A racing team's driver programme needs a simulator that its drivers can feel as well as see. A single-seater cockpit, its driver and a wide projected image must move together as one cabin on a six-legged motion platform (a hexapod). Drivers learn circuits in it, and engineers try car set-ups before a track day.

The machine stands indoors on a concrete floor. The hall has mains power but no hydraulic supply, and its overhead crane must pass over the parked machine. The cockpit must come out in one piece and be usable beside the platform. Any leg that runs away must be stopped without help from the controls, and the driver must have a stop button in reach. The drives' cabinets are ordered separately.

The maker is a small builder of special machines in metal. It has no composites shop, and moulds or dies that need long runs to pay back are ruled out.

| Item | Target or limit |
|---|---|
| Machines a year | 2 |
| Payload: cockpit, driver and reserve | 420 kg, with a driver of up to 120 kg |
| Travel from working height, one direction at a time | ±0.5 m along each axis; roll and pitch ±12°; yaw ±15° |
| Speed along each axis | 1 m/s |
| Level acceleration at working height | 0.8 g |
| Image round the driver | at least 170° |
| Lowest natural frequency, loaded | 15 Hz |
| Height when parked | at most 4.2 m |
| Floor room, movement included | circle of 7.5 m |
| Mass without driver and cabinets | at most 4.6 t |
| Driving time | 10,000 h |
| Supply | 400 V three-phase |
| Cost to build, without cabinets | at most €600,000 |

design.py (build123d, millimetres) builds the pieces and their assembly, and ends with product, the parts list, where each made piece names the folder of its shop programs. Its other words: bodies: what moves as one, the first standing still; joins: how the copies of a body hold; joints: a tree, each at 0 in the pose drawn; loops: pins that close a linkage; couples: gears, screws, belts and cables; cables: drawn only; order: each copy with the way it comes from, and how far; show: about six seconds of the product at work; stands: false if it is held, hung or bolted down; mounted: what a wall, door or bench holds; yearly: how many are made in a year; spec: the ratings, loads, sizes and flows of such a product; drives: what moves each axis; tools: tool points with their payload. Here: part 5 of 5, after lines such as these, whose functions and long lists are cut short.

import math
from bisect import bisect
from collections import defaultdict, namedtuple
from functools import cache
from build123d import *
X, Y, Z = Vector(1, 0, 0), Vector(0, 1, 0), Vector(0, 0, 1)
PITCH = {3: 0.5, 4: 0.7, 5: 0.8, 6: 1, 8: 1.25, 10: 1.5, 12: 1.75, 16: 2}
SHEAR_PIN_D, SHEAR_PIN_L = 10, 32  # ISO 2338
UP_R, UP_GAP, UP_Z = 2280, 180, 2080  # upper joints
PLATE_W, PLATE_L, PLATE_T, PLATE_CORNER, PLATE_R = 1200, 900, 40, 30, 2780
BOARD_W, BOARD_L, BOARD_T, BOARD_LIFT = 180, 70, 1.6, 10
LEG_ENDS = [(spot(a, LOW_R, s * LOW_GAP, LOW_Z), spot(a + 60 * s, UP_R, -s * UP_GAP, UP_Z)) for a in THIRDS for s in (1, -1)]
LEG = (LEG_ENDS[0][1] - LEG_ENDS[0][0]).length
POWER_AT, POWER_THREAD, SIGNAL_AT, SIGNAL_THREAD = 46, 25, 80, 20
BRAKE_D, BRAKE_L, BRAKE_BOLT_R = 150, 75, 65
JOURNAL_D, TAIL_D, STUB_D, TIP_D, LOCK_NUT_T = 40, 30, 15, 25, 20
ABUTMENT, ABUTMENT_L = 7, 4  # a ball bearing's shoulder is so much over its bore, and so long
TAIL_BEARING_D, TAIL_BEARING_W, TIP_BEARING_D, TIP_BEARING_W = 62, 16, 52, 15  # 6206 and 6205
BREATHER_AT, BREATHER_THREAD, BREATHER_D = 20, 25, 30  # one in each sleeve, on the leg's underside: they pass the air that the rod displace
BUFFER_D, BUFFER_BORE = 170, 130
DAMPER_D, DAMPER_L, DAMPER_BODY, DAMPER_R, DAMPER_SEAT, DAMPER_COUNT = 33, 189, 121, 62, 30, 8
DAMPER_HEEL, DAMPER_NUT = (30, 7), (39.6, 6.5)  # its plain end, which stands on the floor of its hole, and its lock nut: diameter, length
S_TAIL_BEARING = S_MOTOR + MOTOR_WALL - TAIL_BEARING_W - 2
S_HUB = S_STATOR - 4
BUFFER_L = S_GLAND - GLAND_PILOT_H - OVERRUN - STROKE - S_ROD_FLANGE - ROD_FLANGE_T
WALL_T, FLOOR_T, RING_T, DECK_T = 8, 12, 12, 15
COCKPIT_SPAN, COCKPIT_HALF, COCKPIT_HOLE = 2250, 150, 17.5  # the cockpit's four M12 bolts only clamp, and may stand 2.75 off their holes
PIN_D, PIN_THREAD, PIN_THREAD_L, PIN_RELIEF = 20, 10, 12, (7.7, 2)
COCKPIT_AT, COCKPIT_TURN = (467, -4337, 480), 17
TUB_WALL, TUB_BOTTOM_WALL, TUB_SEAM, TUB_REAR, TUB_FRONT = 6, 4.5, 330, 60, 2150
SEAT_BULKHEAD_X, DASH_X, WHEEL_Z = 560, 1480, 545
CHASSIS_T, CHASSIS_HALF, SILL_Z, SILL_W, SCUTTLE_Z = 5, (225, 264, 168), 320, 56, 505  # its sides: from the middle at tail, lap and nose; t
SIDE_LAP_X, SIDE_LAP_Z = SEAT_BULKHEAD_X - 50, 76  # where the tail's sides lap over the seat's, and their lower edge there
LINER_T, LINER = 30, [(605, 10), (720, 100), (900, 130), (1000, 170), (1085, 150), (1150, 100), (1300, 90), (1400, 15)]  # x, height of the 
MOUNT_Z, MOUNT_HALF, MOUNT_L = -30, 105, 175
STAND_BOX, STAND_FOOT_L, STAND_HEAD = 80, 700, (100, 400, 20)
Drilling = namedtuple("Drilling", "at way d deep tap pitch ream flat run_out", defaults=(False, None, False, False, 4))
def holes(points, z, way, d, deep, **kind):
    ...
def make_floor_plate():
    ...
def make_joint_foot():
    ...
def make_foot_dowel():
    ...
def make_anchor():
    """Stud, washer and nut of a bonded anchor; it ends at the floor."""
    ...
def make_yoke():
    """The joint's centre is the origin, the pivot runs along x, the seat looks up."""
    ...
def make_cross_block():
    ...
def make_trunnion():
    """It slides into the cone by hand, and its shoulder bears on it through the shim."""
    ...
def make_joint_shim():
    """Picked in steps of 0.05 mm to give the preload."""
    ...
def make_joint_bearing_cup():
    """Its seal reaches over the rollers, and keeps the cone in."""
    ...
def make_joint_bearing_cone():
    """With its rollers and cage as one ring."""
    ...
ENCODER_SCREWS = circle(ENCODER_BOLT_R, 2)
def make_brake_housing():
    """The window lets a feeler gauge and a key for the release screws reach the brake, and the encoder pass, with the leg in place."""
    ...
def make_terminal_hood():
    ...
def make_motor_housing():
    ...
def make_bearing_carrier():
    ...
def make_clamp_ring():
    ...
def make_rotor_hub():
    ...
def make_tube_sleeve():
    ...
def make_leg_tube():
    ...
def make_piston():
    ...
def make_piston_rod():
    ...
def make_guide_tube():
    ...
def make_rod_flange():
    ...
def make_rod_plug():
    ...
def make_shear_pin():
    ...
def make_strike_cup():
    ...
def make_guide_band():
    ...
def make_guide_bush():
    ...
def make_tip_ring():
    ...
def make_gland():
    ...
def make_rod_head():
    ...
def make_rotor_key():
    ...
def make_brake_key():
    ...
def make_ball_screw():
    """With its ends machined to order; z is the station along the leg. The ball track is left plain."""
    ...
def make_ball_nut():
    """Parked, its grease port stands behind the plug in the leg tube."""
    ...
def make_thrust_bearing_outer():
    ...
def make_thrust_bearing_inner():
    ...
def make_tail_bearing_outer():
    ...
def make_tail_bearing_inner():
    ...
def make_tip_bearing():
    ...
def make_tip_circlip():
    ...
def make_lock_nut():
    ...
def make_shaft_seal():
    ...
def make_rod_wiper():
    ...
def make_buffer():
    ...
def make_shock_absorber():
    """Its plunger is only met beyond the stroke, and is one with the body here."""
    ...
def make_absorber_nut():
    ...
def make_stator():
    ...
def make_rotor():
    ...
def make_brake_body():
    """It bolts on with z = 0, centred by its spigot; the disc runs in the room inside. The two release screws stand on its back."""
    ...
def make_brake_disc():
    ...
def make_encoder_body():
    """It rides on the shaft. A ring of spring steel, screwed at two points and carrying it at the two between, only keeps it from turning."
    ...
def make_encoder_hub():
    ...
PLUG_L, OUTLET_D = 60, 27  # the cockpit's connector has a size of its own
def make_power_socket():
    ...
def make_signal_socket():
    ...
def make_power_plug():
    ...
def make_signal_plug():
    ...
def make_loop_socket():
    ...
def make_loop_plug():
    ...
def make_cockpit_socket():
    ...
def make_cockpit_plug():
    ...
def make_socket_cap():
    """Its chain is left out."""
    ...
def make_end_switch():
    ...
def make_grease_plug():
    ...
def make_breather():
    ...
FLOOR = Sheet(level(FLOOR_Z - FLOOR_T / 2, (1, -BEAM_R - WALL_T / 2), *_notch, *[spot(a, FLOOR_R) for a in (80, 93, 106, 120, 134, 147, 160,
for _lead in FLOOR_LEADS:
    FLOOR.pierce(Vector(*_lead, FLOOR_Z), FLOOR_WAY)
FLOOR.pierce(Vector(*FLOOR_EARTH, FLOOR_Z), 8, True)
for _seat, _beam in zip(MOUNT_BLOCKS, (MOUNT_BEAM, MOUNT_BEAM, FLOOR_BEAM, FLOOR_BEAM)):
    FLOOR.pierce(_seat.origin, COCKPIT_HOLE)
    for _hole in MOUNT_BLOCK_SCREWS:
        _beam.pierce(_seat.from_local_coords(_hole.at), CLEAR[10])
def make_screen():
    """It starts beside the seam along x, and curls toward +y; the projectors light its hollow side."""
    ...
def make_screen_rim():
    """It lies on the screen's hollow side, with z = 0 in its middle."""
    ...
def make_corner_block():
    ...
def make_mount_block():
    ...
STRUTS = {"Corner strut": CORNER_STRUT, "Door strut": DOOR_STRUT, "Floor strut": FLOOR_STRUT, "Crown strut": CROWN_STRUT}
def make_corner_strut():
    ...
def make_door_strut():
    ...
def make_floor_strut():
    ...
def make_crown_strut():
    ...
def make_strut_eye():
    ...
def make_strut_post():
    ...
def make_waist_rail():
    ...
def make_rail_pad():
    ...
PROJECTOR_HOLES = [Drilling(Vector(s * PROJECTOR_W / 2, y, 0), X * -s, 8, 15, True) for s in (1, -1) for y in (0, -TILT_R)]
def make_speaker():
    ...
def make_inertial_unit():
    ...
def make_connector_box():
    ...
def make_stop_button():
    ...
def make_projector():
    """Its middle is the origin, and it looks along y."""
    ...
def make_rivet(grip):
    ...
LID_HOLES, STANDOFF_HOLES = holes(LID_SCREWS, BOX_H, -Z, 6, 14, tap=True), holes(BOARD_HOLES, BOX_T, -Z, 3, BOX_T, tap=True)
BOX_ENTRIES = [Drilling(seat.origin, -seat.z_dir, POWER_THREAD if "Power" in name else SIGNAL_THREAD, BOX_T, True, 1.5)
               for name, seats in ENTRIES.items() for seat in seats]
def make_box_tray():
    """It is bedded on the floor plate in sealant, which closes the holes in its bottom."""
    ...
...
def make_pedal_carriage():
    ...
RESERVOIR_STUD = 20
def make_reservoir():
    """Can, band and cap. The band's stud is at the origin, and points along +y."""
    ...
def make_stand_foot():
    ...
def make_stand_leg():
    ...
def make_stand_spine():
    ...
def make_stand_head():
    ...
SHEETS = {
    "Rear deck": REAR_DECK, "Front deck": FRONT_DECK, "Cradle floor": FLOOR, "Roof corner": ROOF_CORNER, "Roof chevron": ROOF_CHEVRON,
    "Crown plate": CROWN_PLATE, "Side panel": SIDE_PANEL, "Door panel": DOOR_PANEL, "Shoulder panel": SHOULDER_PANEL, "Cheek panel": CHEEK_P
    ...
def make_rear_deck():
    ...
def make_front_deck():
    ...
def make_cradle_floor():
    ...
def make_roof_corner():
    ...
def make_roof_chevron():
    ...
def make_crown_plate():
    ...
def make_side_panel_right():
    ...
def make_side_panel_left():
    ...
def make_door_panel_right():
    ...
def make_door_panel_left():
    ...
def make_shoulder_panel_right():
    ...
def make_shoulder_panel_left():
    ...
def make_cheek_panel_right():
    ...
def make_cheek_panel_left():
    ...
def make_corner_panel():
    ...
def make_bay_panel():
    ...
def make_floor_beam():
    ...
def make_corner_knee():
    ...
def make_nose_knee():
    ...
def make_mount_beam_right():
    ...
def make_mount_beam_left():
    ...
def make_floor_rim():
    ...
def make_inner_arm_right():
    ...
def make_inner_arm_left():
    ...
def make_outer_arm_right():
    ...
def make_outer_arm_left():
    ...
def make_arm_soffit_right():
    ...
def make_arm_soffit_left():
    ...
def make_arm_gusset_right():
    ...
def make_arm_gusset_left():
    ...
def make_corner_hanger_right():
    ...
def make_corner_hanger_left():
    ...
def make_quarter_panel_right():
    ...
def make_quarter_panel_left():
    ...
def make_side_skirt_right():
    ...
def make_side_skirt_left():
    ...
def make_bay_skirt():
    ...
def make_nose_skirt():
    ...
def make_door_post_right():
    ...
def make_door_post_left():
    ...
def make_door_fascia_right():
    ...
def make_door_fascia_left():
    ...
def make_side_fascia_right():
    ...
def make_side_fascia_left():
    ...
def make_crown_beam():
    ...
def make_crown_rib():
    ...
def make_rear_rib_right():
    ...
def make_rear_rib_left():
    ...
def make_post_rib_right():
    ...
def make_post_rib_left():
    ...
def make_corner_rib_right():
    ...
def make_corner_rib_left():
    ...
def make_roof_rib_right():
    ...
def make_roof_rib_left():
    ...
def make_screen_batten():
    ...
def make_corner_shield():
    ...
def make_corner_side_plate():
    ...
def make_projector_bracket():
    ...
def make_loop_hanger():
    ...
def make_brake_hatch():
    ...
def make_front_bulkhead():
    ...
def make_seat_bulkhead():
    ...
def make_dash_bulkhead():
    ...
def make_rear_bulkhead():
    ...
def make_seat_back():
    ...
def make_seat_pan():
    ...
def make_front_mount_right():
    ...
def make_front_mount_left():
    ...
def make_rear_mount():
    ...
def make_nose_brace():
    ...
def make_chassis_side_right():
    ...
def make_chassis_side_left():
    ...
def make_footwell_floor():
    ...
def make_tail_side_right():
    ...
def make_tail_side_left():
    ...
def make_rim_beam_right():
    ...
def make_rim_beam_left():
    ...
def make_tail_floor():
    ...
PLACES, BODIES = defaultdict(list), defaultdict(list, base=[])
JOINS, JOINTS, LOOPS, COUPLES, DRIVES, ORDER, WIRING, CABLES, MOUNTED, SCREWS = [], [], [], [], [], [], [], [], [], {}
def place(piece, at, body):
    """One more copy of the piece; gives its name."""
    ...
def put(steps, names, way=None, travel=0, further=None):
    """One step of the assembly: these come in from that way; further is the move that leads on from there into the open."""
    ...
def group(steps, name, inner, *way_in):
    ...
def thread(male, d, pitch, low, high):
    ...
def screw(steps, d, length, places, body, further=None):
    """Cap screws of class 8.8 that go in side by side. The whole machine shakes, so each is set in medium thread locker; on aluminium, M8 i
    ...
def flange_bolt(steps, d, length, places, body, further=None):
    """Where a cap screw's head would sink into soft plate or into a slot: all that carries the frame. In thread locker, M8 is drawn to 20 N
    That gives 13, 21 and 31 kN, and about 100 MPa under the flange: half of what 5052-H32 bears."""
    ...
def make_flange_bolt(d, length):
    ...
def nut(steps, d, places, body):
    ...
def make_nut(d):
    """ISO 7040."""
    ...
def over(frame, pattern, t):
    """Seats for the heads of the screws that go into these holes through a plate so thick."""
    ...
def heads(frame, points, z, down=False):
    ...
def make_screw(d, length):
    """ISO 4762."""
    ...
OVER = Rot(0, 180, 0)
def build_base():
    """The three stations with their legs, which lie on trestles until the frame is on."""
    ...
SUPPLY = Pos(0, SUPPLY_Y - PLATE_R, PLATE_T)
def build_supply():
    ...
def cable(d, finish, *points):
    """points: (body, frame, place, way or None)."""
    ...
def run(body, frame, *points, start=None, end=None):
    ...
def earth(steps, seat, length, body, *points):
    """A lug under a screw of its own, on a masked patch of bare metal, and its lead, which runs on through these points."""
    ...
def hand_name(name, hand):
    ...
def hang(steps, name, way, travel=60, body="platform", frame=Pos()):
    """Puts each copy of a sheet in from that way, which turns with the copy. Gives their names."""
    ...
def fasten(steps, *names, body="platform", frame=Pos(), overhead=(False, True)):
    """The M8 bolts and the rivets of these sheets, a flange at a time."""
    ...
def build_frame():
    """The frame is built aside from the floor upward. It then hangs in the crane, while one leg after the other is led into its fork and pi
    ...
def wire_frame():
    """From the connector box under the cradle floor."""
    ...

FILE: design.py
def build_cockpit():
    frame, body = Pos(COCKPIT_AT) * Rot(0, 0, COCKPIT_TURN), "base"
    ahead, left = Plane(frame).x_dir, Plane(frame).y_dir

    def fit(steps, piece, way, travel, *joins, at=Pos(), join="glue"):
        name = put(steps, place(piece, frame * at, body), way, travel)
        JOINS.extend([name, other, join] for other in joins)
        return name

    def plate(name, way, travel=60):
        return hang(steps, name, way, travel, body, frame)[0]

    floor, legs = -COCKPIT_AT[2], []
    for x in (REAR_BOLT.X, FRONT_BOLT.X):
        foot = fit(ORDER, "Stand foot", Z, 50, at=Pos(x, STAND_FOOT_L / 2, floor + STAND_BOX / 2) * Rot(90, 0, 0))
        legs.append(fit(ORDER, "Stand leg", Z, 50, foot, at=Pos(x, 0, floor + STAND_BOX), join="weld"))
        fit(ORDER, "Stand head", Z, 50, legs[-1], at=Pos(x, 0, MOUNT_Z - STAND_HEAD[2]), join="weld")
    fit(ORDER, "Stand spine", left, 100, *legs, at=Pos(REAR_BOLT.X + STAND_BOX / 2, 0, floor + 220) * Rot(0, 90, 0), join="weld")

    def rivet(*names):
        fasten(steps, *names, body=body, frame=frame)

    def gun(piece, *joins):
        name = fit(steps, piece, None, 0, *joins)
        steps[-1]["in_place"] = "poured"
        return name

    steps = []
    right = {CHASSIS_SIDE_RIGHT: plate("Chassis side right", -Y), TAIL_SIDE_RIGHT: plate("Tail side right", -Y)}
    inner = [plate(name, Y, travel=500) for name in ("Seat bulkhead", "Dash bulkhead")]
    plate("Footwell floor", Z, travel=500)
    _, back, pan = [plate(name, Y, travel=500) for name in ("Tail floor", "Seat back", "Seat pan")]
    plate("Chassis side left", Y, travel=200)
    plate("Tail side left", Y, travel=200)
    rear, front = plate("Rear bulkhead", -X), plate("Front bulkhead", X)
    plate("Rear mount", -X)
    plate("Nose brace", X, travel=100)
    rivet("Seat bulkhead", "Dash bulkhead", "Tail floor", "Footwell floor", "Seat back", "Seat pan", "Chassis side right", "Chassis side left", "Tail side right", "Tail side left", "Rear mount", "Nose brace")
    fit(steps, "Signal gland", -ahead, 20, at=Plane(TAIL_GLAND, Z, -X).location)
    for at in SIDE_WAYS:
        seat = side_face(*at, -1, 1).offset(-CHASSIS_T).location
        fit(steps, "Side grommet", Plane(frame * seat).z_dir, 20, right[side_at(at[0])], at=seat, join="snap")
    clips = [side_face(*at, -1, 1) for at in CLIPS]
    for seat in clips:
        put(steps, [place(piece, frame * seat.location * Pos(-CLIP_LIFT - CLIP_REACH, 0, 0), body) for piece in ("Lead clip", "Clip liner")], -left, 20)
        screw(steps, 6, 8, [frame * seat.offset(CLIP_T).location], body)
    button = frame * Pos(SILL_STOP)
    put(steps, [place("Cockpit stop", button, body), place("Stop head", button, "stop head")], Z, 30)
    JOINTS.append({"name": "driver's stop", "type": "slide", "on": body, "moves": "stop head", "at": button.position, "axis": -Z, "range": [0, 5]})
    fit(steps, "Stop nut", -Z, 20, at=Pos(SILL_STOP - Z * (CHASSIS_T - STOP_NUT_AT)))
    fit(steps, "Stop contacts", -Z, 20, at=Pos(SILL_STOP) * Rot(0, 0, 90))
    fit(steps, "Seat liner", Z, 400, back, pan, join="rests")
    fit(steps, "Harness", (ahead * 0.02 + Z).normalized(), 300)
    for seat, under in BELT_ANCHORS:
        flange_bolt(steps, 10, 25, [frame * seat.offset(BELT_PLATE_T).location], body, ahead * 90 + Z * 40)
        nut(steps, 10, [frame * seat.offset(-under.t).location * OVER], body)
    beams = {hand: plate(f"Rim beam {hand}", way, 200) for hand, way in (("right", -Y), ("left", Y))}
    rivet("Rim beam right", "Rim beam left")
    shells = {"Tub bottom": fit(steps, "Tub bottom", (-ahead - Z).normalized(), 600)}
    steps[-1]["turn"] = {"at": Plane(frame).from_local_coords((TUB_FRONT, 0, TUB_SEAM - 60)), "axis": left, "angle": -12}  # nose first, over the brace's flanges
    gun("Tail bead", rear, shells["Tub bottom"])
    for piece, over_it in zip(("Seat keel bead", "Dash keel bead"), inner):
        gun(piece, over_it, shells["Tub bottom"])
    for name, way in (("Front mount right", -Y), ("Front mount left", Y)):
        plate(name, way)
    rivet("Front mount right", "Front mount left")
    for x, z in RESERVOIRS:
        fit(steps, "Lead grommet", -left, 20, "Front mount right-1", at=Plane((x, WALL_T / 2 - MOUNT_HALF, HOSE_Z), Z, -Y).location, join="snap")
        fit(steps, "Reservoir", -left, 30, at=Pos(x, -MOUNT_HALF - WALL_T / 2, z))
        nut(steps, 8, [frame * Plane((x, WALL_T / 2 - MOUNT_HALF, z), Z, Y).location], body)
    nose, column = frame * Pos(NOSE_X, 0, 0), frame * Plane((DASH_X + WALL_T / 2, 0, WHEEL_Z), -Y, -X).location

    def levers(unit, piece, at, on, pivots, travel, *names):
        """A unit with its two levers; their springs and sensors are inside it."""
        copies = [place(unit, at, on)]
        for name, pivot in zip(names, pivots):
            copies.append(place(piece, at * pivot.location, name))
            pin = Plane(at * pivot.location)
            JOINTS.append({"name": name, "type": "hinge", "on": on, "moves": name, "at": pin.origin, "axis": pin.z_dir, "range": [0, travel], "holds_by": "hand"})
        return copies

    pedals = [place("Pedal unit", nose, body), *levers("Pedal carriage", "Pedal", nose, "pedal carriage", PEDAL_PIVOTS, PEDAL_TRAVEL, "brake pedal", "throttle pedal")]
    put(steps, pedals, -ahead, 320, Z * 400)
    JOINTS.insert(-2, {"name": "pedal reach", "type": "slide", "on": body, "moves": "pedal carriage", "at": (nose * Pos(-CARRIAGE_L, 0, PEDAL_BAR_Z)).position, "axis": -ahead,
                       "range": [0, PEDAL_REACH], "holds_by": pedals[:2]})
    screw(steps, 6, 16, over(nose, PEDAL_SCREWS, WALL_T), body)
    motor, shaft = put(steps, [place("Steering motor", column, body), place("Steering shaft", column, "wheel")], ahead, 100, Z * 300)
    screw(steps, 8, 20, heads(column, WHEEL_SCREWS, WALL_T), body)
    earth(steps, frame * Plane(DASH_EARTH, -Y, X).location, 12, body, *run(body, frame, DASH_EARTH + (40, 50, 0), DASH_EARTH + (140, 50, -10), (DASH_X + 180, -65, WHEEL_Z + 25), end=Y))
    put(steps, place("Wheel hub", column * Pos(0, 0, SHAFT_REACH), "wheel"), -ahead, 20)
    screw(steps, 6, 20, heads(column, WHEEL_BOLTS, SHAFT_REACH + HUB_T), "wheel")
    JOINTS.append({"name": "steering", "type": "hinge", "on": body, "moves": "wheel", "at": column.position, "axis": ahead, "range": [-180, 180]})
    DRIVES.append({"joint": "steering", "by": [motor, shaft], "rated": 12, "peak": 30, "speed": 1500, "brake": False})
    # The bulkheads hold the shells flush while their seams are cemented
    beads = [gun(piece, under) for piece, under in zip(("Seat bead", "Dash bead"), inner)]
    shells["Tub waist"] = fit(steps, "Tub waist", Z, 400, shells["Tub bottom"], beads[0])
    top = shells["Tub top"] = fit(steps, "Tub top", Z, 250, shells["Tub waist"], *beads)
    gun("Nose bead", front, *shells.values())
    for hand, beam in beams.items():
        gun(f"Rim bead {hand}", beam, top)
    put(steps, levers("Steering wheel", "Shift paddle", column, "wheel", PADDLE_PIVOTS, PADDLE_TRAVEL, "shift up", "shift down"), -ahead, 60, Z * 300)
    shells.update({piece: fit(steps, piece, Z, 60, top) for piece in ("Hoop fairing", "Roll hoop")})
    fit(steps, "Hoop cap", Z, 30, shells["Hoop fairing"], shells["Roll hoop"])
    fit(steps, "Headrest", Z, 60, top, at=HEADREST_BACK.location)
    for piece in ("Side pad left", "Side pad right", "Nose blister left", "Nose blister right"):
        fit(steps, piece, Z, 60, top)
    for name, seats in INSERT_SEATS.items():
        for seat in seats:
            fit(steps, "Pod insert", Plane(frame * seat.location).z_dir, 20, shells[name], at=seat.location)
    fit(steps, "Nose cover", ahead, 30, front)
    fit(steps, "Side cover", -left, 60, shells["Tub bottom"])
    group(ORDER, "cockpit", steps, Z, 60)
    for bolt, out in ((REAR_BOLT, -ahead), (FRONT_BOLT, ahead)):
        flange_bolt(ORDER, 12, 40, [frame * Pos(bolt.X, s * COCKPIT_HALF, bolt.Z) for s in (1, -1)], body, out * 300)

    def through(k, out, aside=0):
        """Through a grommet in the right side: outward, 1, or inward, -1."""
        return [(body, frame, on_side(*SIDE_WAYS[k]) + Z * aside, Y * -out)]

    # The cockpit's lead: from its plug on the supply box, along the flank, coiled at the tail, and inside to the steering motor
    coil = [(200 + (112 - 3 * k) * math.cos(math.radians(45 * k + 180)), -310 - 1.5 * k, 195 + (125 - 2 * k) * math.sin(math.radians(45 * k + 180))) for k in range(17, 0, -1)]
    on_floor = [(x, y, LEAD_D / 2 + 2 - PLATE_T) for x, y in ((470, 220), (560, 225), (760, 150), (830, -340), (790, -890))]
    clipped = [(body, frame, seat.from_local_coords((-CLIP_LIFT - CLIP_REACH, 0, CLIP_LIFT)), seat.y_dir) for seat in clips]
    clipped.insert(1, (body, frame, on_side(SIDE_LAP_X, 200) - Y * 20, None))
    cable(LEAD_D, "grey rubber", *run(body, SUPPLY, SUPPLY_OUTLET.origin + X * (10 + PLUG_L), (300, 40, 45), (390, 180, -20), *on_floor, start=X),
          *run(body, frame, (700, 300, floor + 8), (1010, -90, floor + 10), (1080, -190, floor + 16), (1130, -300, floor + 110), (1140, -345, -150), (1085, -350, 170)), *[(body, frame, COVER_LEAD + X * (s * (SIDE_COVER_W / 2 + 20)), -X) for s in (1, -1)],
          *run(body, frame, (555, -345, 150), (400, -345, 20), (220, -340, 40), *coil[:-1], (70, -310, 170), (0, -270, 230), (-45, -180, 265)),
          *[(body, frame, TAIL_GLAND + X * x, X) for x in (-26, 60)], *through(0, 1), *clipped,
          (body, frame, on_side(1630, 390) - Y * 22, None), *through(2, -1, -2.5), (body, frame, (DASH_X + 180, -65, WHEEL_Z - 30), Y))
    # Buckle switch and stop button lie in series, on a lead that is tied to the thick one
    contacts = SILL_STOP - Z * 40
    cable(5, "grey rubber", *run(body, frame, BUCKLE.from_local_coords((20, -34, 12)), on_seat(BUCKLE_X + 55, -150, LINER_T + 14), on_side(1135, 265) + Y * 30), *through(1, 1), (body, frame, contacts - X * 19, X))
    cable(5, "grey rubber", *run(body, frame, contacts + X * 19, on_side(1400, 315) - Y * 14, on_side(1580, 385) - Y * 14, on_side(1630, 408) - Y * 22, start=X), *through(2, -1, 6), (body, frame, (DASH_X + 180, -65, WHEEL_Z), Y))
    cable(5, "grey rubber", *run(body, frame, (DASH_X + 204, 0, WHEEL_Z + 45), (1900, 0, 620), (FRONT_X - 40, 0, 600), (FRONT_X - 6, 0, 535), start=X, end=-Z))
    for x, z in RESERVOIRS:  # hoses, through the mount to the master cylinders
        cable(8, "black rubber", *run(body, frame, (x, -MOUNT_HALF - 46, z - 52), (x, -MOUNT_HALF - 20, HOSE_Z), (x, -MOUNT_HALF - 6, HOSE_Z), (x, -45, HOSE_Z), start=-Z, end=Y))


build_base()
build_supply()
build_frame()
wire_frame()
build_cockpit()

# ================================================================ Parts list
ALU, SHEET_ALU, STEEL, ALLOY, LAMINATE = "aluminium 6061-T6", "aluminium 5052-H32", "structural steel S355", "alloy steel 42CrMo4", "phenolic laminate"
BLACK, GLOSS = "#17181a paint", "#232527 paint"
STOP_NAME = "emergency stop button 22 mm, 40 mm head, twist release, 2 NC"
CLIP_NAME = "P-clip 12 mm, band 15 wide, rubber-lined steel, M6"


def made(material, finish, *names):
    return {name: {"folder": name.lower().replace(" ", "_"), "material": material, "finish": finish} for name in names}


def bought(what, material, finish, **grams):
    return {name.replace("_", " "): {"bought": what, "material": material, "finish": finish, "grams": g} for name, g in grams.items()}


def tapped(pattern):
    return [{"male": False, "d": h.d, "pitch": h.pitch or PITCH[h.d], "from": h.at, "to": h.at + h.way * h.deep} for h in pattern]


PIECES = {
    **made(STEEL, "#3a3f4a paint", "Floor plate", "Joint foot"),
    **made("aluminium 7075-T6", BLACK, "Yoke"),
    **made(ALLOY, "blackened steel", "Cross block", "Trunnion"),
    **made("steel C45", "blackened steel", "Clamp ring", "Rotor hub"),
    **made(ALU, BLACK, "Brake housing", "Motor housing", "Bearing carrier", "Tube sleeve", "Rod head", "Terminal hood"),
    **made(ALU, GLOSS, "Leg tube"),
    **made(ALU, "aluminium", "Gland", "Guide tube"),
    **made(STEEL, "blackened steel", "Piston", "Strike cup"),
    **made(STEEL, "chrome", "Piston rod", "Rod flange", "Rod plug"),
    **made(LAMINATE, "#7a4a24 plastic", "Guide band", "Guide bush", "Tip ring"),
    **bought("bonded anchor M24 with washer and nut", "steel", "zinc steel", Anchor=400),
    "Foot dowel": {"bought": "ISO2338 12x40"},
    "Shear pin": {"bought": f"ISO2338 {SHEAR_PIN_D}x{SHEAR_PIN_L}"},
    **bought("shim ring DIN 988 40 x 50 x 1", "spring steel", "steel", Joint_shim=6),
    **bought("sealed, self-retaining taper roller bearing JK0S 040, 40 x 68 x 21", "bearing steel 100Cr6", "ground steel", Joint_bearing_cup=100, Joint_bearing_cone=200),
    **bought("ground ball screw and preloaded nut 50 x 25, DIN 69051, thread 1500 long, 68 kN", "bearing steel", "bright steel", Ball_screw=26700, Ball_nut=2900),
    **bought("paired 60 degree angular contact ball bearing 40 x 90 x 40", "bearing steel 100Cr6", "ground steel", Thrust_bearing_outer=800, Thrust_bearing_inner=600),
    **bought("deep groove ball bearing 6206-2RS, 30 x 62 x 16", "bearing steel 100Cr6", "ground steel", Tail_bearing_outer=120, Tail_bearing_inner=80),
    "Tip bearing": {"bought": "BEARING 6205"},
    **bought("shaft circlip DIN 471 25 x 1.2", "spring steel", "blackened steel", Tip_circlip=2),
    **bought("precision lock nut M40 x 1.5", "steel", "blackened steel", Lock_nut=210),
    **bought("parallel key DIN6885 A 12 x 8 x 50", "steel C45", "steel", Rotor_key=36),
    **bought("parallel key DIN6885 A 8 x 7 x 25", "steel C45", "steel", Brake_key=10),
    **bought("rotary shaft seal 50 x 72 x 8, type A", "rubber FKM", "black rubber", Shaft_seal=30),
    **bought("metal-cased rod wiper 120 x 132 x 8", "rubber NBR", "black rubber", Rod_wiper=45),
    **bought(f"polyurethane tube buffer {BUFFER_D} x {BUFFER_BORE} x {BUFFER_L}, 90 Shore A", "TPU", "#d8c07a plastic", Buffer=6200),
    **bought("hydraulic shock absorber M33 x 1.5, stroke 48.6, 620 J in an emergency", "steel", "blackened steel", Shock_absorber=620),
    **bought("slotted lock nut M33 x 1.5, 39.6 x 6.5", "steel", "blackened steel", Absorber_nut=19),
    **bought("frameless brushless servo motor 170 x 150, 400 V, 45 N m at 28 A, 160 N m peak, 3000 rpm, with thermistor", "silicon steel, copper and magnets", "steel", Stator=16500, Rotor=5200),
    **bought("spring-applied holding brake 100 N m, 24 V 50 W, bore 30, 150 x 75, with spigot, release screws and plug", "steel", "zinc steel", Brake_body=7600, Brake_disc=600),
    **bought("absolute multi-turn encoder 58, hollow shaft 15 with clamp, spring tether, 5 V, four wires, with plug", "aluminium", "aluminium", Encoder_body=200, Encoder_hub=50),
    **bought("keyed motor power connector, receptacle, 4 poles of 630 V 40 A, 75 A peak, and 2 for the thermistor", "zinc", "nickel", Power_socket=110),
    **bought("keyed motor power connector, cable plug, 4 poles of 630 V 40 A, 75 A peak, and 2 for the thermistor", "zinc", "nickel", Power_plug=190),
    **bought("keyed M23 signal connector, receptacle, 19 poles, 100 V 7 A", "zinc", "nickel", Signal_socket=60),
    **bought("keyed M23 signal connector, cable plug, 19 poles, 100 V 7 A", "zinc", "nickel", Signal_plug=110),
    **bought("keyed M23 hybrid connector, inlet with pins, 250 V 16 A with earth, 8 signal poles, 2 fibres", "zinc", "nickel", Loop_socket=60),
    **bought("keyed M23 hybrid connector, cable plug with finger-safe sleeves, 250 V 16 A with earth, 8 signal poles, 2 fibres", "zinc", "nickel", Loop_plug=110),
    **bought("keyed M27 hybrid connector, outlet with finger-safe sleeves, 250 V 16 A with earth, 8 signal poles", "zinc", "nickel", Cockpit_socket=85),
    **bought("keyed M27 hybrid connector, cable plug with pins, 250 V 16 A with earth, 8 signal poles", "zinc", "nickel", Cockpit_plug=150),
    **bought("screw cap M27 x 1 with chain, IP67", "brass", "nickel", Socket_cap=60),
    **bought("supply box 200 x 120 x 100, IP65, 230 V, earthed, with two-pole 13 A breaker and 30 mA residual current trip type B ahead of both ways out, and a two-pole switch for the outlet",
             "aluminium", "#3a3f4a paint", Supply_box=2300),
    **bought(f"floor duct {DUCT_W} x {DUCT_H}, {DUCT_L} long", "aluminium", "aluminium", Floor_duct=5200),
    **bought("concrete screw anchor 8 x 60, hexagon flange head", "steel", "zinc steel", Floor_screw=16),

    **bought(f"split strain relief clamp for an {HOSE_D} mm hose, with trumpet R{TRUMPET_R}", "aluminium", "black paint", Hose_clamp=380),
    **{name: {"bought": f"P-clip {bore} mm, band {CLIP_W} wide, plastic-coated steel, M6", "material": "steel", "finish": "black plastic", "grams": 4 + bore // 2} for name, bore in FRAME_CLIPS.items()},
    **bought(f"grommet for a {DECK_WAY} mm hole in {DECK_T} mm plate", "rubber EPDM", "black rubber", Deck_grommet=9),
    **bought("crimp ring terminal M8, 6 mm2", "copper", "nickel", Earth_lug=6),
    **bought("grommet for a 50 mm hole in 12 mm plate", "rubber EPDM", "black rubber", Floor_grommet=13),
    **bought("grommet for a 16 mm hole in 8 mm plate", "rubber EPDM", "black rubber", Lead_grommet=3),
    **bought("flush inductive proximity sensor M12 x 1, 24 V, range 4 mm, normally closed", "brass", "nickel", End_switch=20),
    **bought(f"flat breather filter M{BREATHER_THREAD} x 1.5 with stainless mesh, conductance 12 l/(s bar) or more", "brass", "brass", Breather=40),
    **bought("screw plug M12 x 1 with hexagon socket", "steel", "blackened steel", Grease_plug=11),
    **made(SHEET_ALU, BLACK, *[hand_name(name, hand) for name, sheet in SHEETS.items() if sheet.folds for _, hand in sheet.copies]),
    **made(ALU, BLACK, *[name for name, sheet in SHEETS.items() if not sheet.folds]),
    **made(ALU, BLACK, "Corner block", "Mount block", "Strut eye", "Strut post", "Rail pad"),
    **made(ALU, GLOSS, *STRUTS, "Waist rail"),
    **made("aluminium 6063-T6", BLACK, "Screen rim"),
    **made(SHEET_ALU, "white paint", "Screen"),
    **made("stainless steel 303", "stainless steel", "Cockpit pin"),
    **made("ABS", "#121314 plastic", "Tub top", "Tub waist", "Tub bottom"),
    **made("PA12", "#121314 plastic", "Hoop fairing", "Roll hoop", "Hoop cap", "Nose cover", "Side cover", "Nose blister left", "Nose blister right"),
    **made("foam", "#3c403c rubber", "Headrest", "Side pad left", "Side pad right", "Seat liner"),
    **bought("five-point racing harness, 50 mm webbing, bolt-in end plates, rotary buckle with a two-channel switch", "steel and polyester", "black plastic", Harness=1900),
    **{name: {"bought": f"elastic polyurethane adhesive, {g} g from a cartridge", "material": "polyurethane rubber", "finish": "black rubber", "grams": g}
       for name, g in (("Tail bead", 26), ("Seat bead", 23), ("Dash bead", 14), ("Nose bead", 34), ("Seat keel bead", 9), ("Dash keel bead", 11), ("Rim bead left", 68), ("Rim bead right", 68))},
    **bought("flanged bond-in bush, hole 10, for a 6 mm quarter-turn stud", "stainless steel 304", "stainless steel", Pod_insert=5),
    **made("mild steel S235", BLACK, "Stand foot", "Stand leg", "Stand spine", "Stand head"),
    **made("FR4", "green", "Brake board"),
    **bought("die-cast enclosure 260 x 160 x 90, IP66, with gasket and earth strap", "aluminium", "#3a3f4a paint", Box_tray=1350, Box_lid=650),
    **bought("hexagon standoff M3 x 10, male and female", "brass", "nickel", Board_standoff=2),
    **bought("cable gland M25 x 1.5, cable 9 to 17 mm", "PA6", "black plastic", Power_gland=18),
    **bought("cable gland M20 x 1.5, cable 5 to 12 mm", "PA6", "black plastic", Signal_gland=11),
    **bought(f"gland M25 x 1.5 for an {HOSE_D} mm hose, with a grip for the cable in it", "PA6", "black plastic", Hose_gland=16),
    **bought("short-throw simulation projector, 230 V 450 W", "ABS", "#4a4a44 plastic", Projector=11000),
    **bought("active speaker 230 V 100 W", "aluminium", "black plastic", Speaker=4000),
    **bought("inertial measuring unit, CAN, 24 V 2 W", "aluminium", "black plastic", Inertial_unit=250),
    **bought("connector box for mains, CAN, video fibre and stop circuit, 230 V, with fuses, cable glands, the cockpit's M27 hybrid socket and a bridging plug for it", "aluminium", "black plastic", Connector_box=5000),
    **bought("mushroom stop button in a flanged yellow box, two channels, 24 V", "ABS", "yellow plastic", Stop_button=140),
    **bought(STOP_NAME, "PA6", "black plastic", Cockpit_stop=14, Stop_nut=4, Stop_contacts=28),
    **bought(STOP_NAME, "PA6", "red plastic", Stop_head=14),
    **bought(CLIP_NAME, "steel", "zinc steel", Lead_clip=10),
    **bought(CLIP_NAME, "rubber", "black rubber", Clip_liner=2),
    **bought("grommet for a 25 mm hole in 5 mm plate", "rubber EPDM", "black rubber", Side_grommet=4),
    **bought("formula steering wheel 290 with rubber grips, display, buttons, two shift paddles and a ball-lock quick release with contacts, 24 V, CAN", "aluminium", "black plastic",
             Steering_wheel=1300, Shift_paddle=40, Wheel_hub=200),
    **bought("direct-drive steering servo motor 130, 230 V, 12 N m, 30 N m peak, with drive, encoder, torque sensor and a slip ring for the wheel", "steel", "blackened steel", Steering_motor=9000, Steering_shaft=2000),
    **bought("racing pedal unit with two sprung pedals on a carriage that a self-locking screw sets over 100 mm, master cylinders, pressure sensor and throttle transducer", "aluminium", "black plastic",
             Pedal_unit=4700, Pedal_carriage=2300, Pedal=200),
    **bought("brake fluid reservoir 0.2 l", "aluminium", "aluminium", Reservoir=220),
}
PIECES["Tip circlip"]["flexible"] = True
for _name, _threads in {
    "Ball screw": [thread(True, JOURNAL_D, 1.5, S_TAIL_BEARING + TAIL_BEARING_W + ABUTMENT_L, S_HUB + 3)],
    "Lock nut": [thread(False, JOURNAL_D, 1.5, 0, LOCK_NUT_T)],
    "Shock absorber": [thread(True, DAMPER_D, 1.5, DAMPER_HEEL[1], DAMPER_BODY)],
    "Absorber nut": [thread(False, DAMPER_D, 1.5, 0, DAMPER_NUT[1])],
    "Grease plug": [thread(True, 12, 1, -8, 0)],
    "Box tray": tapped([*BOX_ENTRIES, *LID_HOLES, *STANDOFF_HOLES]),
    "Brake body": tapped(holes(ENCODER_SCREWS, BRAKE_L, -Z, 4, 10)),
    "Power socket": [thread(True, POWER_THREAD, 1.5, -10, 0), thread(True, 30, 1, 7, 25)],
    "Signal socket": [thread(True, SIGNAL_THREAD, 1.5, -10, 0), thread(True, 23, 1, 7, 25)],
    "Loop socket": [thread(True, SIGNAL_THREAD, 1.5, -10, 0), thread(True, 23, 1, 7, 25)],
    "Loop plug": [thread(False, 23, 1, 0, 15)],
    "Cockpit socket": [thread(True, POWER_THREAD, 1.5, -10, 0), thread(True, OUTLET_D, 1, 7, 25)],
    "Cockpit plug": [thread(False, OUTLET_D, 1, 0, 15)],
    "Socket cap": [thread(False, OUTLET_D, 1, 0, 15)],
    "Supply box": [*tapped(SUPPLY_ENTRIES), {"male": True, "d": OUTLET_D, "pitch": 1, "from": CAP_BOSS.origin, "to": CAP_BOSS.origin + X * CAP_BOSS_L}],
    "Power plug": [thread(False, 30, 1, 0, 15)],
    "Signal plug": [thread(False, 23, 1, 0, 15)],
    "End switch": [thread(True, 12, 1, -29, 0)],
    "Breather": [thread(True, BREATHER_THREAD, 1.5, -10, 0)],
    "Board standoff": [thread(True, 3, 0.5, -3.5, 0), thread(False, 3, 0.5, BOARD_LIFT - 7, BOARD_LIFT)],
    "Power gland": [thread(True, 25, 1.5, -8, 0)],
    "Hose gland": [thread(True, POWER_THREAD, 1.5, -8, 0)],
    "Signal gland": [thread(True, 20, 1.5, -8, 0)],
    "Projector": tapped(PROJECTOR_HOLES),
    "Steering motor": tapped(holes(WHEEL_SCREWS, 0, -Z, 8, 15)),
    "Steering shaft": tapped(holes(WHEEL_BOLTS, SHAFT_REACH, -Z, 6, 20)),
    "Pedal unit": tapped(PEDAL_SCREWS),
    "Reservoir": [{"male": True, "d": 8, "pitch": 1.25, "from": [0, 0, 0], "to": [0, RESERVOIR_STUD, 0]}],
    "Cockpit stop": [thread(True, 22, 1.5, -STOP_THREAD_L, -0.5)],
    "Stop nut": [thread(False, 22, 1.5, -STOP_NUT_AT - 6, -STOP_NUT_AT)],
    "Cockpit pin": [thread(True, PIN_THREAD, PITCH[PIN_THREAD], -PIN_THREAD_L, -PIN_RELIEF[1])],
    "Cradle floor": tapped([Drilling(centre + Z * (FLOOR_T / 2), -Z, d, FLOOR_T) for centre, d in FLOOR.taps if d >= PIN_THREAD]),
}.items():
    PIECES[_name]["threads"] = _threads
PIECES.update(SCREWS)


def copies(name, shape):
    return [at * shape for at in PLACES[name]]


if __name__ == "__main__":
    assembly = Compound(children=[
        *copies("Floor plate", make_floor_plate()),  # Floor plate
        *copies("Joint foot", make_joint_foot()),  # Joint foot
        *copies("Yoke", make_yoke()),  # Yoke
        *copies("Cross block", make_cross_block()),  # Cross block
        *copies("Trunnion", make_trunnion()),  # Trunnion
        *copies("Clamp ring", make_clamp_ring()),  # Clamp ring
        *copies("Rotor hub", make_rotor_hub()),  # Rotor hub
        *copies("Brake housing", make_brake_housing()),  # Brake housing
        *copies("Motor housing", make_motor_housing()),  # Motor housing
        *copies("Bearing carrier", make_bearing_carrier()),  # Bearing carrier
        *copies("Tube sleeve", make_tube_sleeve()),  # Tube sleeve
        *copies("Rod head", make_rod_head()),  # Rod head
        *copies("Terminal hood", make_terminal_hood()),  # Terminal hood
        *copies("Leg tube", make_leg_tube()),  # Leg tube
        *copies("Gland", make_gland()),  # Gland
        *copies("Guide tube", make_guide_tube()),  # Guide tube
        *copies("Strike cup", make_strike_cup()),  # Strike cup
        *copies("Piston", make_piston()),  # Piston
        *copies("Piston rod", make_piston_rod()),  # Piston rod
        *copies("Rod flange", make_rod_flange()),  # Rod flange
        *copies("Rod plug", make_rod_plug()),  # Rod plug
        *copies("Guide band", make_guide_band()),  # Guide band
        *copies("Guide bush", make_guide_bush()),  # Guide bush
        *copies("Tip ring", make_tip_ring()),  # Tip ring
        *copies("Anchor", make_anchor()),  # Anchor
        *copies("Foot dowel", make_foot_dowel()),  # Foot dowel
        *copies("Shear pin", make_shear_pin()),  # Shear pin
        *copies("Joint shim", make_joint_shim()),  # Joint shim
        *copies("Joint bearing cup", make_joint_bearing_cup()),  # Joint bearing cup
        *copies("Joint bearing cone", make_joint_bearing_cone()),  # Joint bearing cone
        *copies("Ball screw", make_ball_screw()),  # Ball screw
        *copies("Ball nut", make_ball_nut()),  # Ball nut
        *copies("Thrust bearing outer", make_thrust_bearing_outer()),  # Thrust bearing outer
        *copies("Thrust bearing inner", make_thrust_bearing_inner()),  # Thrust bearing inner
        *copies("Tail bearing outer", make_tail_bearing_outer()),  # Tail bearing outer
        *copies("Tail bearing inner", make_tail_bearing_inner()),  # Tail bearing inner
        *copies("Tip bearing", make_tip_bearing()),  # Tip bearing
        *copies("Tip circlip", make_tip_circlip()),  # Tip circlip
        *copies("Lock nut", make_lock_nut()),  # Lock nut
        *copies("Rotor key", make_rotor_key()),  # Rotor key
        *copies("Brake key", make_brake_key()),  # Brake key
        *copies("Shaft seal", make_shaft_seal()),  # Shaft seal
        *copies("Rod wiper", make_rod_wiper()),  # Rod wiper
        *copies("Buffer", make_buffer()),  # Buffer
        *copies("Shock absorber", make_shock_absorber()),  # Shock absorber
        *copies("Absorber nut", make_absorber_nut()),  # Absorber nut
        *copies("Stator", make_stator()),  # Stator
        *copies("Rotor", make_rotor()),  # Rotor
        *copies("Brake body", make_brake_body()),  # Brake body
        *copies("Brake disc", make_brake_disc()),  # Brake disc
        *copies("Encoder body", make_encoder_body()),  # Encoder body
        *copies("Encoder hub", make_encoder_hub()),  # Encoder hub
        *copies("Power socket", make_power_socket()),  # Power socket
        *copies("Power plug", make_power_plug()),  # Power plug
        *copies("Signal socket", make_signal_socket()),  # Signal socket
        *copies("Signal plug", make_signal_plug()),  # Signal plug
        *copies("Loop socket", make_loop_socket()),  # Loop socket
        *copies("Loop plug", make_loop_plug()),  # Loop plug
        *copies("Earth lug", make_earth_lug()),  # Earth lug
        *copies("Floor grommet", make_floor_grommet()),  # Floor grommet
        *copies("Lead grommet", make_lead_grommet()),  # Lead grommet
        *copies("End switch", make_end_switch()),  # End switch
        *copies("Breather", make_breather()),  # Breather
        *copies("Grease plug", make_grease_plug()),  # Grease plug
        *copies("Side panel right", make_side_panel_right()),  # Side panel right
        *copies("Side panel left", make_side_panel_left()),  # Side panel left
        *copies("Door panel right", make_door_panel_right()),  # Door panel right
        *copies("Door panel left", make_door_panel_left()),  # Door panel left
        *copies("Shoulder panel right", make_shoulder_panel_right()),  # Shoulder panel right
        *copies("Shoulder panel left", make_shoulder_panel_left()),  # Shoulder panel left
        *copies("Cheek panel right", make_cheek_panel_right()),  # Cheek panel right
        *copies("Cheek panel left", make_cheek_panel_left()),  # Cheek panel left
        *copies("Corner panel", make_corner_panel()),  # Corner panel
        *copies("Bay panel", make_bay_panel()),  # Bay panel
        *copies("Floor beam", make_floor_beam()),  # Floor beam
        *copies("Mount beam right", make_mount_beam_right()),  # Mount beam right
        *copies("Mount beam left", make_mount_beam_left()),  # Mount beam left
        *copies("Floor rim", make_floor_rim()),  # Floor rim
        *copies("Inner arm right", make_inner_arm_right()),  # Inner arm right
        *copies("Inner arm left", make_inner_arm_left()),  # Inner arm left
        *copies("Outer arm right", make_outer_arm_right()),  # Outer arm right
        *copies("Outer arm left", make_outer_arm_left()),  # Outer arm left
        *copies("Arm soffit right", make_arm_soffit_right()),  # Arm soffit right
        *copies("Arm soffit left", make_arm_soffit_left()),  # Arm soffit left
        *copies("Arm gusset right", make_arm_gusset_right()),  # Arm gusset right
        *copies("Arm gusset left", make_arm_gusset_left()),  # Arm gusset left
        *copies("Corner hanger right", make_corner_hanger_right()),  # Corner hanger right
        *copies("Corner hanger left", make_corner_hanger_left()),  # Corner hanger left
        *copies("Quarter panel right", make_quarter_panel_right()),  # Quarter panel right
        *copies("Quarter panel left", make_quarter_panel_left()),  # Quarter panel left
        *copies("Side skirt right", make_side_skirt_right()),  # Side skirt right
        *copies("Side skirt left", make_side_skirt_left()),  # Side skirt left
        *copies("Bay skirt", make_bay_skirt()),  # Bay skirt
        *copies("Nose skirt", make_nose_skirt()),  # Nose skirt
        *copies("Door post right", make_door_post_right()),  # Door post right
        *copies("Door post left", make_door_post_left()),  # Door post left
        *copies("Door fascia right", make_door_fascia_right()),  # Door fascia right
        *copies("Door fascia left", make_door_fascia_left()),  # Door fascia left
        *copies("Side fascia right", make_side_fascia_right()),  # Side fascia right
        *copies("Side fascia left", make_side_fascia_left()),  # Side fascia left
        *copies("Crown beam", make_crown_beam()),  # Crown beam
        *copies("Crown rib", make_crown_rib()),  # Crown rib
        *copies("Rear rib right", make_rear_rib_right()),  # Rear rib right
        *copies("Rear rib left", make_rear_rib_left()),  # Rear rib left
        *copies("Post rib right", make_post_rib_right()),  # Post rib right
        *copies("Post rib left", make_post_rib_left()),  # Post rib left
        *copies("Corner rib right", make_corner_rib_right()),  # Corner rib right
        *copies("Corner rib left", make_corner_rib_left()),  # Corner rib left
        *copies("Roof rib right", make_roof_rib_right()),  # Roof rib right
        *copies("Roof rib left", make_roof_rib_left()),  # Roof rib left
        *copies("Screen batten", make_screen_batten()),  # Screen batten
        *copies("Projector bracket", make_projector_bracket()),  # Projector bracket
        *copies("Seat bulkhead", make_seat_bulkhead()),  # Seat bulkhead
        *copies("Dash bulkhead", make_dash_bulkhead()),  # Dash bulkhead
        *copies("Seat back", make_seat_back()),  # Seat back
        *copies("Seat pan", make_seat_pan()),  # Seat pan
        *copies("Front mount right", make_front_mount_right()),  # Front mount right
        *copies("Front mount left", make_front_mount_left()),  # Front mount left
        *copies("Rear mount", make_rear_mount()),  # Rear mount
        *copies("Nose brace", make_nose_brace()),  # Nose brace
        *copies("Chassis side right", make_chassis_side_right()),  # Chassis side right
        *copies("Chassis side left", make_chassis_side_left()),  # Chassis side left
        *copies("Footwell floor", make_footwell_floor()),  # Footwell floor
        *copies("Tail floor", make_tail_floor()),  # Tail floor
        *copies("Tail side right", make_tail_side_right()),  # Tail side right
        *copies("Tail side left", make_tail_side_left()),  # Tail side left
        *copies("Rim beam right", make_rim_beam_right()),  # Rim beam right
        *copies("Rim beam left", make_rim_beam_left()),  # Rim beam left
        *copies("Rear deck", make_rear_deck()),  # Rear deck
        *copies("Front deck", make_front_deck()),  # Front deck
        *copies("Cradle floor", make_cradle_floor()),  # Cradle floor
        *copies("Roof corner", make_roof_corner()),  # Roof corner
        *copies("Roof chevron", make_roof_chevron()),  # Roof chevron
        *copies("Crown plate", make_crown_plate()),  # Crown plate
        *copies("Corner knee", make_corner_knee()),  # Corner knee
        *copies("Nose knee", make_nose_knee()),  # Nose knee
        *copies("Corner shield", make_corner_shield()),  # Corner shield
        *copies("Corner side plate", make_corner_side_plate()),  # Corner side plate
        *copies("Brake hatch", make_brake_hatch()),  # Brake hatch
        *copies("Front bulkhead", make_front_bulkhead()),  # Front bulkhead
        *copies("Rear bulkhead", make_rear_bulkhead()),  # Rear bulkhead
        *copies("Corner block", make_corner_block()),  # Corner block
        *copies("Mount block", make_mount_block()),  # Mount block
        *copies("Strut eye", make_strut_eye()),  # Strut eye
        *copies("Strut post", make_strut_post()),  # Strut post
        *copies("Rail pad", make_rail_pad()),  # Rail pad
        *copies("Corner strut", make_corner_strut()),  # Corner strut
        *copies("Door strut", make_door_strut()),  # Door strut
        *copies("Floor strut", make_floor_strut()),  # Floor strut
        *copies("Crown strut", make_crown_strut()),  # Crown strut
        *copies("Waist rail", make_waist_rail()),  # Waist rail
        *copies("Screen rim", make_screen_rim()),  # Screen rim
        *copies("Screen", make_screen()),  # Screen
        *copies("Cockpit pin", make_cockpit_pin()),  # Cockpit pin
        *copies("Tub top", make_tub_top()),  # Tub top
        *copies("Tub waist", make_tub_waist()),  # Tub waist
        *copies("Tub bottom", make_tub_bottom()),  # Tub bottom
        *copies("Hoop fairing", make_hoop_fairing()),  # Hoop fairing
        *copies("Roll hoop", make_roll_hoop()),  # Roll hoop
        *copies("Hoop cap", make_hoop_cap()),  # Hoop cap
        *copies("Nose cover", make_nose_cover()),  # Nose cover
        *copies("Side cover", make_side_cover()),  # Side cover
        *copies("Nose blister left", make_nose_blister_left()),  # Nose blister left
        *copies("Nose blister right", make_nose_blister_right()),  # Nose blister right
        *copies("Headrest", make_headrest()),  # Headrest
        *copies("Side pad left", make_side_pad_left()),  # Side pad left
        *copies("Side pad right", make_side_pad_right()),  # Side pad right
        *copies("Seat liner", make_seat_liner()),  # Seat liner
        *copies("Harness", make_harness()),  # Harness
        *copies("Tail bead", make_tail_bead()),  # Tail bead
        *copies("Seat bead", make_seat_bead()),  # Seat bead
        *copies("Dash bead", make_dash_bead()),  # Dash bead
        *copies("Nose bead", make_nose_bead()),  # Nose bead
        *copies("Seat keel bead", make_seat_keel_bead()),  # Seat keel bead
        *copies("Dash keel bead", make_dash_keel_bead()),  # Dash keel bead
        *copies("Rim bead right", make_rim_bead_right()),  # Rim bead right
        *copies("Rim bead left", make_rim_bead_left()),  # Rim bead left
        *copies("Pod insert", make_pod_insert()),  # Pod insert
        *copies("Stand foot", make_stand_foot()),  # Stand foot
        *copies("Stand leg", make_stand_leg()),  # Stand leg
        *copies("Stand spine", make_stand_spine()),  # Stand spine
        *copies("Stand head", make_stand_head()),  # Stand head
        *copies("Brake board", make_brake_board()),  # Brake board
        *copies("Box tray", make_box_tray()),  # Box tray
        *copies("Box lid", make_box_lid()),  # Box lid
        *copies("Board standoff", make_board_standoff()),  # Board standoff
        *copies("Power gland", make_power_gland()),  # Power gland
        *copies("Signal gland", make_signal_gland()),  # Signal gland
        *copies("Supply box", make_supply_box()),  # Supply box
        *copies("Cockpit socket", make_cockpit_socket()),  # Cockpit socket
        *copies("Cockpit plug", make_cockpit_plug()),  # Cockpit plug
        *copies("Socket cap", make_socket_cap()),  # Socket cap
        *copies("Floor duct", make_floor_duct()),  # Floor duct
        *copies("Floor screw", make_floor_screw()),  # Floor screw
        *copies("Hose clamp", make_hose_clamp()),  # Hose clamp
        *copies("Hose gland", make_hose_gland()),  # Hose gland
        *copies("Loop hanger", make_loop_hanger()),  # Loop hanger
        *copies("Deck grommet", make_deck_grommet()),  # Deck grommet
        *copies("Trunk clip", make_trunk_clip()),  # Trunk clip
        *copies("Cable clip", make_cable_clip()),  # Cable clip
        *copies("Wire clip", make_wire_clip()),  # Wire clip
        *copies("Projector", make_projector()),  # Projector
        *copies("Speaker", make_speaker()),  # Speaker
        *copies("Inertial unit", make_inertial_unit()),  # Inertial unit
        *copies("Connector box", make_connector_box()),  # Connector box
        *copies("Stop button", make_stop_button()),  # Stop button
        *copies("Cockpit stop", make_cockpit_stop()),  # Cockpit stop
        *copies("Stop nut", make_stop_nut()),  # Stop nut
        *copies("Stop contacts", make_stop_contacts()),  # Stop contacts
        *copies("Stop head", make_stop_head()),  # Stop head
        *copies("Lead clip", make_lead_clip()),  # Lead clip
        *copies("Clip liner", make_clip_liner()),  # Clip liner
        *copies("Side grommet", make_side_grommet()),  # Side grommet
        *copies("Steering wheel", make_steering_wheel()),  # Steering wheel
        *copies("Shift paddle", make_shift_paddle()),  # Shift paddle
        *copies("Wheel hub", make_wheel_hub()),  # Wheel hub
        *copies("Steering motor", make_steering_motor()),  # Steering motor
        *copies("Steering shaft", make_steering_shaft()),  # Steering shaft
        *copies("Pedal unit", make_pedal_unit()),  # Pedal unit
        *copies("Pedal carriage", make_pedal_carriage()),  # Pedal carriage
        *copies("Pedal", make_pedal()),  # Pedal
        *copies("Reservoir", make_reservoir()),  # Reservoir
        *copies("Screw M16x60", make_screw(16, 60)),  # Screw M16x60
        *copies("Screw M10x50", make_screw(10, 50)),  # Screw M10x50
        *copies("Screw M8x25", make_screw(8, 25)),  # Screw M8x25
        *copies("Screw M10x35", make_screw(10, 35)),  # Screw M10x35
        *copies("Screw M10x65", make_screw(10, 65)),  # Screw M10x65
        *copies("Screw M8x90", make_screw(8, 90)),  # Screw M8x90
        *copies("Screw M4x8", make_screw(4, 8)),  # Screw M4x8
        *copies("Screw M10x210", make_screw(10, 210)),  # Screw M10x210
        *copies("Screw M5x50", make_screw(5, 50)),  # Screw M5x50
        *copies("Screw M5x16", make_screw(5, 16)),  # Screw M5x16
        *copies("Screw M10x120", make_screw(10, 120)),  # Screw M10x120
        *copies("Screw M10x110", make_screw(10, 110)),  # Screw M10x110
        *copies("Screw M6x20", make_screw(6, 20)),  # Screw M6x20
        *copies("Screw M8x20", make_screw(8, 20)),  # Screw M8x20
        *copies("Screw M3x6", make_screw(3, 6)),  # Screw M3x6
        *copies("Screw M6x30", make_screw(6, 30)),  # Screw M6x30
        *copies("Flange bolt M8x18", make_flange_bolt(8, 18)),  # Flange bolt M8x18
        *copies("Flange bolt M8x20", make_flange_bolt(8, 20)),  # Flange bolt M8x20
        *copies("Rivet 8x16", make_rivet(16)),  # Rivet 8x16
        *copies("Rivet 8x36", make_rivet(36)),  # Rivet 8x36
        *copies("Flange bolt M10x25", make_flange_bolt(10, 25)),  # Flange bolt M10x25
        *copies("Flange bolt M10x30", make_flange_bolt(10, 30)),  # Flange bolt M10x30
        *copies("Flange bolt M10x35", make_flange_bolt(10, 35)),  # Flange bolt M10x35
        *copies("Flange bolt M10x120", make_flange_bolt(10, 120)),  # Flange bolt M10x120
        *copies("Screw M8x12", make_screw(8, 12)),  # Screw M8x12
        *copies("Rivet 8x20", make_rivet(20)),  # Rivet 8x20
        *copies("Flange bolt M8x22", make_flange_bolt(8, 22)),  # Flange bolt M8x22
        *copies("Rivet 8x23", make_rivet(23)),  # Rivet 8x23
        *copies("Screw M6x16", make_screw(6, 16)),  # Screw M6x16
        *copies("Flange bolt M12x35", make_flange_bolt(12, 35)),  # Flange bolt M12x35
        *copies("Screw M6x40", make_screw(6, 40)),  # Screw M6x40
        *copies("Flange bolt M8x16", make_flange_bolt(8, 16)),  # Flange bolt M8x16
        *copies("Rivet 8x13", make_rivet(13)),  # Rivet 8x13
        *copies("Rivet 8x10", make_rivet(10)),  # Rivet 8x10
        *copies("Rivet 8x21", make_rivet(21)),  # Rivet 8x21
        *copies("Screw M6x8", make_screw(6, 8)),  # Screw M6x8
        *copies("Screw M6x10", make_screw(6, 10)),  # Screw M6x10
        *copies("Nut M10", make_nut(10)),  # Nut M10
        *copies("Nut M8", make_nut(8)),  # Nut M8
        *copies("Flange bolt M12x40", make_flange_bolt(12, 40)),  # Flange bolt M12x40
    ])


def pose(surge=0, sway=0, heave=0, roll=0, pitch=0, yaw=0):
    """The six strokes for a platform pose, taken from the working height at mid-stroke."""
    middle, shift = Z * UP_Z, Vector(sway, surge, 700 + heave)
    ends = [(low, (up - middle).rotate(Axis.Y, roll).rotate(Axis.X, pitch).rotate(Axis.Z, yaw) + middle + shift) for low, up in LEG_ENDS]
    return {f"leg {n}.slide": round((up - low).length - LEG) for n, (low, up) in enumerate(ends, 1)}


product = {
    "name": "Hexapod racing simulator",
    "yearly": 2,
    "pieces": PIECES,
    "bodies": BODIES,
    "joins": JOINS,
    "joints": JOINTS,
    "loops": LOOPS,
    "couples": COUPLES,
    "drives": DRIVES,
    "tools": [{"on": "Cradle floor-1", "at": [0, 200, UP_Z], "payload_kg": 420}],  # cockpit, driver and reserve
    # Supplies, all from the cabinet, which holds the breakers and plugs into the sockets of each junction box:
    #   400 V three-phase, 28 A rated and 75 A peak from one drive a leg: power socket, 16 mm cable (4 x 6 mm2), power plug, stator
    #     The winding's thermistor goes back to the drive by a screened pair in that cable, and two poles of its plugs
    #   24 V 5 A a station from the safety controller: signal socket, fuse, brake board, 10 mm cable, signal plug, brake (2.1 A each)
    #     Each coil lies between two watched transistors, with a 36 V suppressor, so that the brake bites 0.06 s after either opens or the supply fails
    #   5 V 0.2 A from each drive: signal socket, 4 mm lead, the same 10 mm cable, to the encoder
    #   24 V 0.1 A: brake board, 6 mm lead, the two end switches of a leg, back to the safety controller's inputs
    #     An open switch takes all torque away at once and drops the brakes; while it stays open, that leg can only be jogged away from its stop
    #   230 V 11 A (one phase and neutral), 24 V, CAN and video fibre: loop socket, the supply box's breaker and 30 mA trip, 12 mm cable (3 x 1.5 mm2) in its 18 mm hose,
    #     connector box, then projectors, speakers, inertial unit and the cockpit's socket
    #   The cockpit's 12 mm lead plugs in there, or, on the stand, into the supply box's outlet, behind the same trip: gland, clips, the steering motor with its own drive
    #     From that drive (24 V, CAN): 5 mm leads to the pedal unit's sensors, the stop button and the buckle's switch, and the slip ring to the wheel
    #   Buckle switch, driver's stop button and the one at the door lie in series in two channels down the hanging loop, and in the cabinet with those of the operator's desk and gate:
    #   opening any stops the legs and the steering under control, drops the brakes, and takes the torque away 0.5 s later
    #   Shock absorbers and buffers take a leg at its full speed and torque, with no help from controller or brake
    #   Earth: each leg by its power socket's shell and a lead to its stator, each box and floor plate by a lug and its lid by a strap, the frame by a lug under its floor, the cockpit's chassis by a lug beside the steering motor
    "cables": CABLES,
    "order": ORDER,
    "stands": False,
    "mounted": MOUNTED,
    "show": [{"move": pose(), "seconds": 1.2},
             {"move": {**pose(surge=300, pitch=8), "throttle pedal": PEDAL_TRAVEL}, "seconds": 0.9},
             {"move": {**pose(surge=-300, pitch=-9), "throttle pedal": 0, "brake pedal": PEDAL_TRAVEL}, "seconds": 1},
             {"move": {**pose(sway=-280, roll=8, yaw=6), "brake pedal": 0, "steering": -90}, "seconds": 1},
             {"move": {**pose(sway=280, roll=-8, yaw=-6), "steering": 90}, "seconds": 1.1},
             {"move": {**pose(heave=-700), "steering": 0}, "seconds": 1.3}],
    "spec": {"volts": 400, "grams": 4100000},
}
